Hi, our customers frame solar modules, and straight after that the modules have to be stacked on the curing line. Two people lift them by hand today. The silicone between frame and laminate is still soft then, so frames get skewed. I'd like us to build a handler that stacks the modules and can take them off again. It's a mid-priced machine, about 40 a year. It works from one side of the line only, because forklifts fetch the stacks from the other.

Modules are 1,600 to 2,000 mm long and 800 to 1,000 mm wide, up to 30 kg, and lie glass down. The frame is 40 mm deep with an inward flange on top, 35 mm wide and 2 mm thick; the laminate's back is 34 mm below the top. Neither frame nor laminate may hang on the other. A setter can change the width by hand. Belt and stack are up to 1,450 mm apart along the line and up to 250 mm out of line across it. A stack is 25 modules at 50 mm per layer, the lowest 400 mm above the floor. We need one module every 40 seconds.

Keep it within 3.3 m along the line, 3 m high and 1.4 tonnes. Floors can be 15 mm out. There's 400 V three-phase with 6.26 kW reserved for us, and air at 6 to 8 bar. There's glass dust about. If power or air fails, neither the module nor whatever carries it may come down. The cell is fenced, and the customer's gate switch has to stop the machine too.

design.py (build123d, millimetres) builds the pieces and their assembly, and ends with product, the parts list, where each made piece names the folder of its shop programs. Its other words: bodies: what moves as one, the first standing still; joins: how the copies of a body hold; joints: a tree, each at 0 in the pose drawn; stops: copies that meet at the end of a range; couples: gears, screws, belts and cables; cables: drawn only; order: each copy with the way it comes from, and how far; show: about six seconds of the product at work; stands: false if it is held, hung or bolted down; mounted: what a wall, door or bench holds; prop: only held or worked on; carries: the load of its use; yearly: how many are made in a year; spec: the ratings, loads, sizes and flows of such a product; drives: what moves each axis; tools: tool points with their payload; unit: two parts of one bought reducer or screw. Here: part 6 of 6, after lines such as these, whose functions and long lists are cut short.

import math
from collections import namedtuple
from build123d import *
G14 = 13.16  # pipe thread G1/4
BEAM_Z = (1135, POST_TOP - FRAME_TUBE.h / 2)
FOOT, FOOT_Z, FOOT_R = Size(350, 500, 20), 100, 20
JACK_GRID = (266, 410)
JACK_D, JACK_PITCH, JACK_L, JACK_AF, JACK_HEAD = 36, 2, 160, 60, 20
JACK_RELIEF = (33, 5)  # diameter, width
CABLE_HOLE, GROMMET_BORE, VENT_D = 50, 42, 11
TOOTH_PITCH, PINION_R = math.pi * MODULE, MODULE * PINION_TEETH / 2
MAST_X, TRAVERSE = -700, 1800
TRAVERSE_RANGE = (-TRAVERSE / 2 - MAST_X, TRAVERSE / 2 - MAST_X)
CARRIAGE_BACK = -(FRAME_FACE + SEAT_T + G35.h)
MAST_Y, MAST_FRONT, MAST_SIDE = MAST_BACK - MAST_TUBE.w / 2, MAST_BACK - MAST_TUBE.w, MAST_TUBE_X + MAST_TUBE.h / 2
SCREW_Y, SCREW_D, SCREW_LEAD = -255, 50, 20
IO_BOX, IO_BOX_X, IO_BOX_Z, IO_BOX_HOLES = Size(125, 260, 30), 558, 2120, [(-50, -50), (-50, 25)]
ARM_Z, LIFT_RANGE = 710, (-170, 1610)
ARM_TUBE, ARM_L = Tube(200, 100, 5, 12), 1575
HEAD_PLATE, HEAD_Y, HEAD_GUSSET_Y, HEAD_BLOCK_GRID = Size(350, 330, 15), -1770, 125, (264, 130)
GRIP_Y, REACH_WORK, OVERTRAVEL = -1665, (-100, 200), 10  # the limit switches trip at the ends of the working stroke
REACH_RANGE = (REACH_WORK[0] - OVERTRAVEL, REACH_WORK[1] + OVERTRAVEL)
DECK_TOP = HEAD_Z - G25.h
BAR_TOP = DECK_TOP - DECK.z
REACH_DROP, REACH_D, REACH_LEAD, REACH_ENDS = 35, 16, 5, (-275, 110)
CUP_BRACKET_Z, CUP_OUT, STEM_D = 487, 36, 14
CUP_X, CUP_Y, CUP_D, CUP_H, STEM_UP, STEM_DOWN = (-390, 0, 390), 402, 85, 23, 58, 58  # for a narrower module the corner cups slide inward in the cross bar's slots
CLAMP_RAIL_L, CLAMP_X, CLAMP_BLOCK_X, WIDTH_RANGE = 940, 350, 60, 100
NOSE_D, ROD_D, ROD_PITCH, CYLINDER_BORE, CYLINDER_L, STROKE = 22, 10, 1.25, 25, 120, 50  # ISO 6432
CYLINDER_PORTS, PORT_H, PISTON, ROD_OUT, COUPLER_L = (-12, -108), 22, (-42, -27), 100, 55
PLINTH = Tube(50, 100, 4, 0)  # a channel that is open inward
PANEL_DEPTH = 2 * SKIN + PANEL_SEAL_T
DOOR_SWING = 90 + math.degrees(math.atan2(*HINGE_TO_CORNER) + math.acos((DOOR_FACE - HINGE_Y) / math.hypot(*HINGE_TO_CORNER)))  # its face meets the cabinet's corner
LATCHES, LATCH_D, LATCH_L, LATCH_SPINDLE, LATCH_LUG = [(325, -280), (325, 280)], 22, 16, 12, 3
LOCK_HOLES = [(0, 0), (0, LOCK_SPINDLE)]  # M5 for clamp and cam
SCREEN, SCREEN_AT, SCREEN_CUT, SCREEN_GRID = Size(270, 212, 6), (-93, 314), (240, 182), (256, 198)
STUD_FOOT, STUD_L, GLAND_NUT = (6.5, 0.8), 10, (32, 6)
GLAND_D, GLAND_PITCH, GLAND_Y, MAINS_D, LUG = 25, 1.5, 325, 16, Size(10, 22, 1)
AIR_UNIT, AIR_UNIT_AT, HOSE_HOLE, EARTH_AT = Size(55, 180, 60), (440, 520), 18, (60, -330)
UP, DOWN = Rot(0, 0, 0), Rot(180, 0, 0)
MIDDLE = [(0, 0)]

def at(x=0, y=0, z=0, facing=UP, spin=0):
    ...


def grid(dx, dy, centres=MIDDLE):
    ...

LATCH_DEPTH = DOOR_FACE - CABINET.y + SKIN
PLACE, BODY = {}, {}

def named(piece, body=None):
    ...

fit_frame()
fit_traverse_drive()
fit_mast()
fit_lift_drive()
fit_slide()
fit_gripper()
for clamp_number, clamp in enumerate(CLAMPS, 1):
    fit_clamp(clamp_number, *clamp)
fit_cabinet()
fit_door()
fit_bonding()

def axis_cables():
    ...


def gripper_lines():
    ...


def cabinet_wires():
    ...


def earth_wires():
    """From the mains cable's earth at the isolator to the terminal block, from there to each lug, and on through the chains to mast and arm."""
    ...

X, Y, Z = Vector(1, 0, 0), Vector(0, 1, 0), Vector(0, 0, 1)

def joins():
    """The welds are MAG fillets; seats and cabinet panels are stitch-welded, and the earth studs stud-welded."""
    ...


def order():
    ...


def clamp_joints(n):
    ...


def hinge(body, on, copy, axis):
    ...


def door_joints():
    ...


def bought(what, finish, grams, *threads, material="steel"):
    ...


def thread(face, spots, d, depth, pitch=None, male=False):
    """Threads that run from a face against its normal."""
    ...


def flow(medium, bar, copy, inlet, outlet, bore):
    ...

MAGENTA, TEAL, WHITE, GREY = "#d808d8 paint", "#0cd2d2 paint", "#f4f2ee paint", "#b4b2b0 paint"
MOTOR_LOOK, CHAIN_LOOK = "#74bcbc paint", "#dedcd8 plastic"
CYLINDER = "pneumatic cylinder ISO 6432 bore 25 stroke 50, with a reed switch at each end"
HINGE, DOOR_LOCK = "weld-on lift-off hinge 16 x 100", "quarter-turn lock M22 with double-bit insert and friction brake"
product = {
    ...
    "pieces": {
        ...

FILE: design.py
        "Reach bearing outer": bought("angular contact ball bearing 7001-2RS, matched for a preloaded pair back to back", "steel", 14),
        "Floating bearing inner": bought("deep-groove ball bearing 6001-2RS", "steel", 8),
        "Floating bearing outer": bought("deep-groove ball bearing 6001-2RS", "steel", 14),
        "Coupling": bought("flexible disc coupling 10 to 14, slit clamp hubs", "aluminium", 75, material="aluminium"),
        "Pulley": bought("toothed pulley HTD 8M, 36 teeth, 30 wide, bore 22 with keyway", "aluminium", 540, material="aluminium"),
        "Belt": bought("toothed belt HTD 688-8M-30, 8 mm pitch", "#7fd060 rubber", 125, material="rubber"),
        "Traverse chain run": bought("closed cable chain 45 x 100, R 100, 2700 long", CHAIN_LOOK, 3700, material="PA6"),
        "Traverse chain loop": bought("closed cable chain 45 x 100, R 100, 2700 long", CHAIN_LOOK, 1300, material="PA6"),
        "Lift chain run": bought("closed cable chain 45 x 100, R 75, 2200 long", "#b4b4ac plastic", 3200, material="PA6"),
        "Lift chain loop": bought("closed cable chain 45 x 100, R 75, 2200 long", "#b4b4ac plastic", 1200, material="PA6"),
        "Head chain run": bought("closed cable chain 45 x 100, R 92, 680 long", CHAIN_LOOK, 500, material="PA6"),
        "Head chain loop": bought("closed cable chain 45 x 100, R 92, 680 long", CHAIN_LOOK, 850, material="PA6"),
        # The plungers stand at full length; they give up to 15 while the fingers slide under the module's flange
        "Cup stem": bought("spring plunger M14 x 1, G1/4, stroke 15", "steel", 100, thread(at(z=STEM_UP - 13), MIDDLE, STEM_D, STEM_UP - 13, 1, True),
                           thread(at(z=-STEM_DOWN), MIDDLE, G14, 8, 1.337, True)),
        "Suction cup": bought("flat suction cup 85, G1/4, non-marking", "#d8d8e0 rubber", 45, thread(UP, MIDDLE, G14, 10, 1.337), material="rubber"),
        "Cylinder": bought(CYLINDER, "aluminium", 200, thread(at(z=22), MIDDLE, NOSE_D, 22, 1.5, True), material="aluminium"),
        "Piston rod": bought(CYLINDER, "chrome", 100, thread(at(z=ROD_OUT), MIDDLE, ROD_D, 22, ROD_PITCH, True)),
        "Rod coupler": bought("floating rod coupler M10 x 1.25", "blackened steel", 130, thread(at(z=13), MIDDLE, ROD_D, 13, ROD_PITCH, True),
                              thread(at(z=-COUPLER_L, facing=DOWN), MIDDLE, ROD_D, 17, ROD_PITCH)),
        "Valve terminal": bought("fieldbus valve terminal 24 V 10 W, separate valve supply, four detented 5/2 valves with pilot check valves and exhaust throttles, four 3/2 valves, 16 inputs",
                                 "grey plastic", 1100, material="aluminium"),
        "Vacuum ejector": bought("vacuum ejector -85 kPa with check valve, blow-off port on the cups' side, 24 V switch and five cup ports", "dark grey plastic", 280, material="aluminium"),
        "Air unit": bought("air filter-regulator with gauge and 24 V dump valve, 10 bar, 12 mm inlet", "grey plastic", 650, material="aluminium"),
        "Limit switch": bought("inductive limit switch 24 V, range 4 mm", "#8c9090 plastic", 45, material="PBT-GF30"),
        "Reach switch": bought("inductive limit switch 24 V, range 5 mm on all metals", "#8c9090 plastic", 15, material="PBT-GF30"),
        "Photo sensor": bought("photoelectric sensor 24 V with background suppression", "#5a3418 plastic", 55, material="PBT-GF30"),
        "Sensor box": bought("fieldbus input and output box 24 V 2 A, IP67, M12 sockets, separate output supply", "#0cb4b4 plastic", 900, thread(UP, IO_BOX_HOLES, 5, 12), material="aluminium"),
        "Solar module": {**bought("framed 72-cell solar module 1960 x 1000 x 40", "#fbfba4 paint", 22000, material="aluminium"), "prop": True},
        "Touch panel": bought("10.4 inch touch panel 24 V 12 W", "#f8e890 plastic", 1400, thread(DOWN, grid(*SCREEN_GRID), 4, 5.2), material="aluminium"),
        "Push button": bought("push button switch 22 mm, 24 V 3 A", "black plastic", 45, thread(UP, MIDDLE, 22, 20, 1.5, True), material="zinc"),
        "Emergency stop": bought("emergency stop button 22 mm, two NC contacts, 24 V 3 A", "#701414 plastic", 60, thread(UP, MIDDLE, 22, 20, 1.5, True), material="zinc"),
        "Signal tower": bought("LED signal tower 24 V 5 W with wall foot", "#3c9a40 plastic", 600, material="PC"),
        "Panel lock": bought("flush swing-handle cam lock", "black paint", 200, thread(at(z=-PANEL_DEPTH, facing=DOWN, spin=180), LOCK_HOLES, 5, 9), material="zinc"),
        "Lock clamp": bought("rear fixing bracket of the swing-handle cam lock", "zinc steel", 23),
        "Lock cam": bought("flat lock cam 34", "zinc steel", 22),
        "Filter fan": bought("filter fan 24 V 8 W, 150 x 150", "light grey plastic", 350, material="ABS V0"),
        "Outlet filter": bought("outlet filter 150 x 150", "light grey plastic", 120, material="ABS V0"),
        "Hinge pin": bought(HINGE, GREY, 100),
        "Hinge socket": bought(HINGE, GREY, 75),
        "Door lock": bought(DOOR_LOCK, "black paint", 35, thread(UP, MIDDLE, LATCH_D, LATCH_L, 1.5, True), material="zinc"),
        "Door lock insert": bought(DOOR_LOCK, "chrome", 15, thread(at(z=-LATCH_DEPTH, facing=DOWN), MIDDLE, 5, 9), material="zinc"),
        "Panel seal": bought("self-adhesive EPDM foam seal 15 x 4.5, squeezed to 3", "black rubber", 35, material="foam"),
        "Door seal": bought("self-adhesive hollow EPDM foam seal 15 x 20, squeezed to 15", "black rubber", 150, material="foam"),
        **{f"{which} grommet": bought(f"open cable grommet for a {CABLE_HOLE} hole in a wall of {tube.wall}", "black rubber", grams, material="rubber EPDM")
           for which, tube, grams in (("Arm", ARM_TUBE, 8), ("Plinth", PLINTH, 7))},
        "Edge guard": bought("edge grommet for a window 86 x 60 in sheet of 2", "black rubber", 7, material="rubber EPDM"),
        "Conduit": bought("corrugated cable conduit M50, divisible", "dark grey plastic", 250, material="PA6"),
        "Conduit saddle": bought("half saddle clip for M50 conduit", "zinc steel", 40),
        "Riser": bought("cable trunking 50 x 50, 1260 long", MAGENTA, 390, material="PVC"),
        "Riser lid": bought("lid of cable trunking 50 x 50, 1260 long", MAGENTA, 195, material="PVC"),
        "Trunking": bought("cable trunking 50 x 50, 2150 long", MAGENTA, 665, material="PVC"),
        "Trunking lid": bought("lid of cable trunking 50 x 50, 2150 long", MAGENTA, 335, material="PVC"),
        "Wide cable clamp": bought("strain relief cable clamp for six lines", CHAIN_LOOK, 35, material="PA6"),
        "Cable clamp": bought("strain relief cable clamp for four lines", CHAIN_LOOK, 35, material="PA6"),
        "Cable entry": bought("split cable entry frame IP54 with eight strain relief grommets", "black plastic", 200, material="PA6 V0"),
        "Guard socket": bought("panel socket 22 mm, 12 poles, 24 V, for the guard circuit", "black plastic", 40, thread(UP, MIDDLE, 22, 18, 1.5, True), material="zinc"),
        "Gland nut": bought("gland lock nut M25 x 1.5", "grey plastic", 3, thread(DOWN, MIDDLE, GLAND_D, GLAND_NUT[1], GLAND_PITCH), material="PA6 V0"),
        "Earth stud": bought("earth weld stud ISO 13918 PT M5 x 10", "steel", 2, thread(at(z=STUD_L), MIDDLE, 5, STUD_L - STUD_FOOT[1], male=True)),
        "Cable gland": bought("cable gland M25 x 1.5 with cord grip", "grey plastic", 22, thread(UP, MIDDLE, GLAND_D, 10, GLAND_PITCH, True), material="PA6 V0"),
        "Earth lug": bought("earth ring lug M5, 6 mm2", "tin", 3, material="copper"),
        "Earth lock washer": bought("serrated lock washer DIN 6798 A 5.3", "zinc steel", 0.4),
        "Isolator": bought("lockable main switch 400 V 32 A, three poles, with N and PE terminals", "#c0281e plastic", 260, material="PA6-GF30 V0"),
        "Lift drive": bought("servo drive 400 V 3 kW, 28 A peak, with STO, brake output and DC link terminals", "dark grey plastic", 3600, material="aluminium"),
        "Traverse drive": bought("servo drive 400 V 2 kW, 20 A peak, with STO, brake output and DC link terminals", "dark grey plastic", 3200, material="aluminium"),
        "Reach drive": bought("servo drive 400 V 400 W, 5 A peak, with STO", "dark grey plastic", 1200, material="aluminium"),
        "Braking resistor": bought("braking resistor 50 ohm 600 W in a louvred guard, with thermal cut-out", "zinc steel", 2300),
        "Mains filter": bought("three-phase mains filter 400 V 25 A", "aluminium", 1300, material="aluminium"),
        "Terminal block": bought("terminal block, 24 ways, 400 V 32 A, with fused 24 V ways and PE ways", "grey plastic", 400, material="PA6 V0"),
        "Breaker": bought("circuit breaker 400 V C20 A, four poles", "white plastic", 480, material="PA6 V0"),
        "Contactor": bought("contactor 400 V 25 A, coil 24 V with suppressor", "grey plastic", 520, material="PA6 V0"),
        "Power supply": bought("power supply 400 V to 24 V 10 A, fused", "aluminium", 1000, material="aluminium"),
        "Safety relay": bought("two-channel safety relay 24 V, PL d, with monitored reset and delayed contacts", "yellow plastic", 350, material="PA6 V0"),
        "Guard relay": bought("two-channel safety relay 24 V, PL d, for gate switch or light curtain", "yellow plastic", 350, material="PA6 V0"),
        "PLC": bought("motion PLC controller 24 V 15 W with fieldbus", "dark grey plastic", 650, material="PC-ABS V0"),
    },
    "bodies": {body: [name for name in PLACE if BODY[name] == body] for body in dict.fromkeys(BODY.values())},
    "joins": joins(),
    "joints": [
        {"name": "traverse", "type": "slide", "on": "frame", "moves": "carriage", "at": [MAST_X, CARRIAGE_BACK, sum(BEAM_Z) / 2], "axis": [1, 0, 0], "range": TRAVERSE_RANGE},
        {"name": "lift", "type": "slide", "on": "carriage", "moves": "slide", "at": [MAST_X, MAST_Y, ARM_Z], "axis": [0, 0, 1], "range": LIFT_RANGE},
        {"name": "reach", "type": "slide", "on": "slide", "moves": "gripper", "at": [MAST_X, HEAD_Y, DECK_TOP], "axis": [0, -1, 0], "range": REACH_RANGE},
        hinge("pinion", "carriage", "Reducer output-1", Z),
        hinge("traverse rotor", "carriage", "Traverse rotor-1", Z),
        hinge("lift screw", "carriage", "Thrust bearing inner-1", Z),
        hinge("lift rotor", "carriage", "Lift rotor-1", Z),
        hinge("reach screw", "gripper", "Reach ball screw-1", Y),
        *[joint for n in range(1, 5) for joint in clamp_joints(n)],
        *door_joints(),
    ],
    "stops": [
        *[{"joint": "traverse", "at": end, "between": ["Lower carriage plate-1", buffer]} for end, buffer in zip(TRAVERSE_RANGE, named("Traverse buffer")[::2])],
        *[{"joint": "lift", "at": end, "between": ["Slide cheek-1", buffer]} for end, buffer in zip(LIFT_RANGE, named("Buffer"))],
        *[{"joint": "reach", "at": end, "between": ["Reach bracket-1", buffer]} for end, buffer in zip(REACH_RANGE, named("Reach buffer")[::2])],
        *[{"joint": f"width {n}", "at": end, "between": [f"Clamp plate-{n}", f"Lock screw-{n}"]} for n in range(1, 5) for end in (-WIDTH_RANGE, 0)],
        *[{"joint": f"finger {n}", "at": end, "between": [f"Piston rod-{n}", f"Cylinder-{n}"]} for n in range(1, 5) for end in (-STROKE, 0)],
        *[{"joint": f"door lock {n}", "at": end, "between": [f"Door lock insert-{n}", f"Door lock-{n}"]} for n in (1, 2) for end in (0, 90)],
        {"joint": "door", "at": DOOR_SWING, "between": ["Cabinet cover-1", "Right wall-1"]},
    ],
    "couples": [
        {"follows": "pinion", "drive": "traverse", "ratio": math.degrees(1 / PINION_R), "between": ["Pinion-1", "Rack-1"]},
        {"follows": "traverse rotor", "drive": "pinion", "ratio": 10, "between": ["Reducer input-1", "Reducer output-1"], "unit": True},
        {"follows": "lift screw", "drive": "lift", "ratio": -360 / SCREW_LEAD, "between": ["Lift ball screw-1", "Lift ball nut-1"], "unit": True},
        {"follows": "lift rotor", "drive": "lift screw", "between": ["Pulley-2", "Pulley-1"], "belt": "Belt-1"},
        {"follows": "reach screw", "drive": "reach", "ratio": -360 / REACH_LEAD, "between": ["Reach ball screw-1", "Reach ball nut-1"], "unit": True},
    ],
    "drives": [
        {"joint": "traverse", "by": ["Traverse motor-1", "Traverse rotor-1"], "rated": 2000, "peak": 5800, "speed": 900, "brake": True},
        {"joint": "lift", "by": ["Lift motor-1", "Lift rotor-1"], "rated": 4000, "peak": 10000, "speed": 600, "brake": True},
        {"joint": "reach", "by": ["Reach motor-1", "Reach rotor-1"], "rated": 1400, "peak": 2800, "speed": 200},
        *[{"joint": f"finger {n}", "by": [f"Cylinder-{n}", f"Piston rod-{n}"], "rated": 245, "peak": 290, "speed": 100} for n in range(1, 5)],
    ],
    "tools": [{"on": "Gripper deck-1", "at": [MAST_X, GRIP_Y, BAR_TOP], "payload_kg": 30}],
    # Supply rails:
    #   400 V three-phase, 20 A: mains cable, isolator, breaker, filter, contactor, the three servo drives.
    #   24 V, 10 A, ahead of the contactor: power supply, terminal block, PLC, both relays, fan, the logic of all three drives and their two brake outputs.
    #     The bus cables carry it to the mast and the gripper, and beside it the valve supply, which the safety relay switches.
    #     An output of the sensor box feeds the lift screw's brake from the valve supply; the PLC sets the brake at every stop, and so does the relay.
    #   Air, 0.6 to 0.8 MPa: air unit with dump valve, hose through the three chains, valve terminal, cylinders and ejectors.
    #     Each ejector has one valve for suction and one for the blow-off that frees the module. Without air, check valves keep the vacuum and lock the fingers.
    #     Exhaust throttles on the terminal set the fingers' speed.
    # Traverse, lift and reach motor, each with its encoder: its own drive, by one hybrid cable; those of traverse and lift also feed their brakes.
    # Braking resistor: the lift drive's chopper; its cable has the earth core and the cut-out's pair. A DC link cable lets the traverse drive brake into it too.
    # Traverse switches: PLC inputs, by leads in the trunking. Lift switches: the sensor box.
    # Two reach switches, eight cylinder and two vacuum switches: the valve terminal's inputs. Touch panel, start button, signal tower: PLC.
    # The line's gate switch or light curtain and its stop buttons: guard socket, guard relay, and on in series with the desk's emergency stop.
    # Emergency stop: both channels of the safety relay, which tells the PLC, cuts the valve supply and dumps the air; the drives brake,
    #   then its delayed contacts take the torque off, drop the contactor and set the motors' brakes. Only the second push button resets it.
    # Earth: mains cable, isolator, terminal block; from there to chassis, cabinet, door, service panel and frame, and by a wire of its own in the chains
    #   to mast and arm. Gripper: the motor cable's earth core.
    "cables": axis_cables() + gripper_lines() + cabinet_wires() + earth_wires(),
    "order": order(),
    "show": [
        {"move": {"lift": 1100}, "seconds": 2},
        {"move": {"traverse": 1450, "reach": 180}, "seconds": 2},
        {"move": {"lift": 650}, "seconds": 1},
        {"move": {f"finger {n}": -STROKE for n in range(1, 5)}, "seconds": 0.5},
        {"move": {f"finger {n}": 0 for n in range(1, 5)}, "seconds": 0.5},
        {"move": {"traverse": 0, "lift": 0, "reach": 0}, "seconds": 2},
    ],
    "carries": [{"on": named("Finger pad"), "newtons": 300}],
    "stands": False,
    "mounted": named("Floor plate") + named("Long plinth"),  # the floor plates and the cabinet's plinth are anchored on site
    "spec": {"grams": 1200000, "volts": 400, "watts": 6260, "flows": [
        flow("air", 8, "Air unit-1", (AIR_UNIT.x / 2 + 18, 0, AIR_UNIT.z / 2), (0, 0, 2), 8),
        flow("air", -0.6, "Cup stem-1", (0, 0, -STEM_DOWN - 12), (0, 0, STEM_UP - 2), 4),
    ]},
}
product["pieces"]["Jack screw"]["threads"] = thread(DOWN, MIDDLE, JACK_D, JACK_L - JACK_HEAD - JACK_RELIEF[1], JACK_PITCH, True)
product["pieces"]["Foot"]["threads"] = thread(at(z=FOOT.z), grid(*JACK_GRID), JACK_D, FOOT.z, JACK_PITCH)
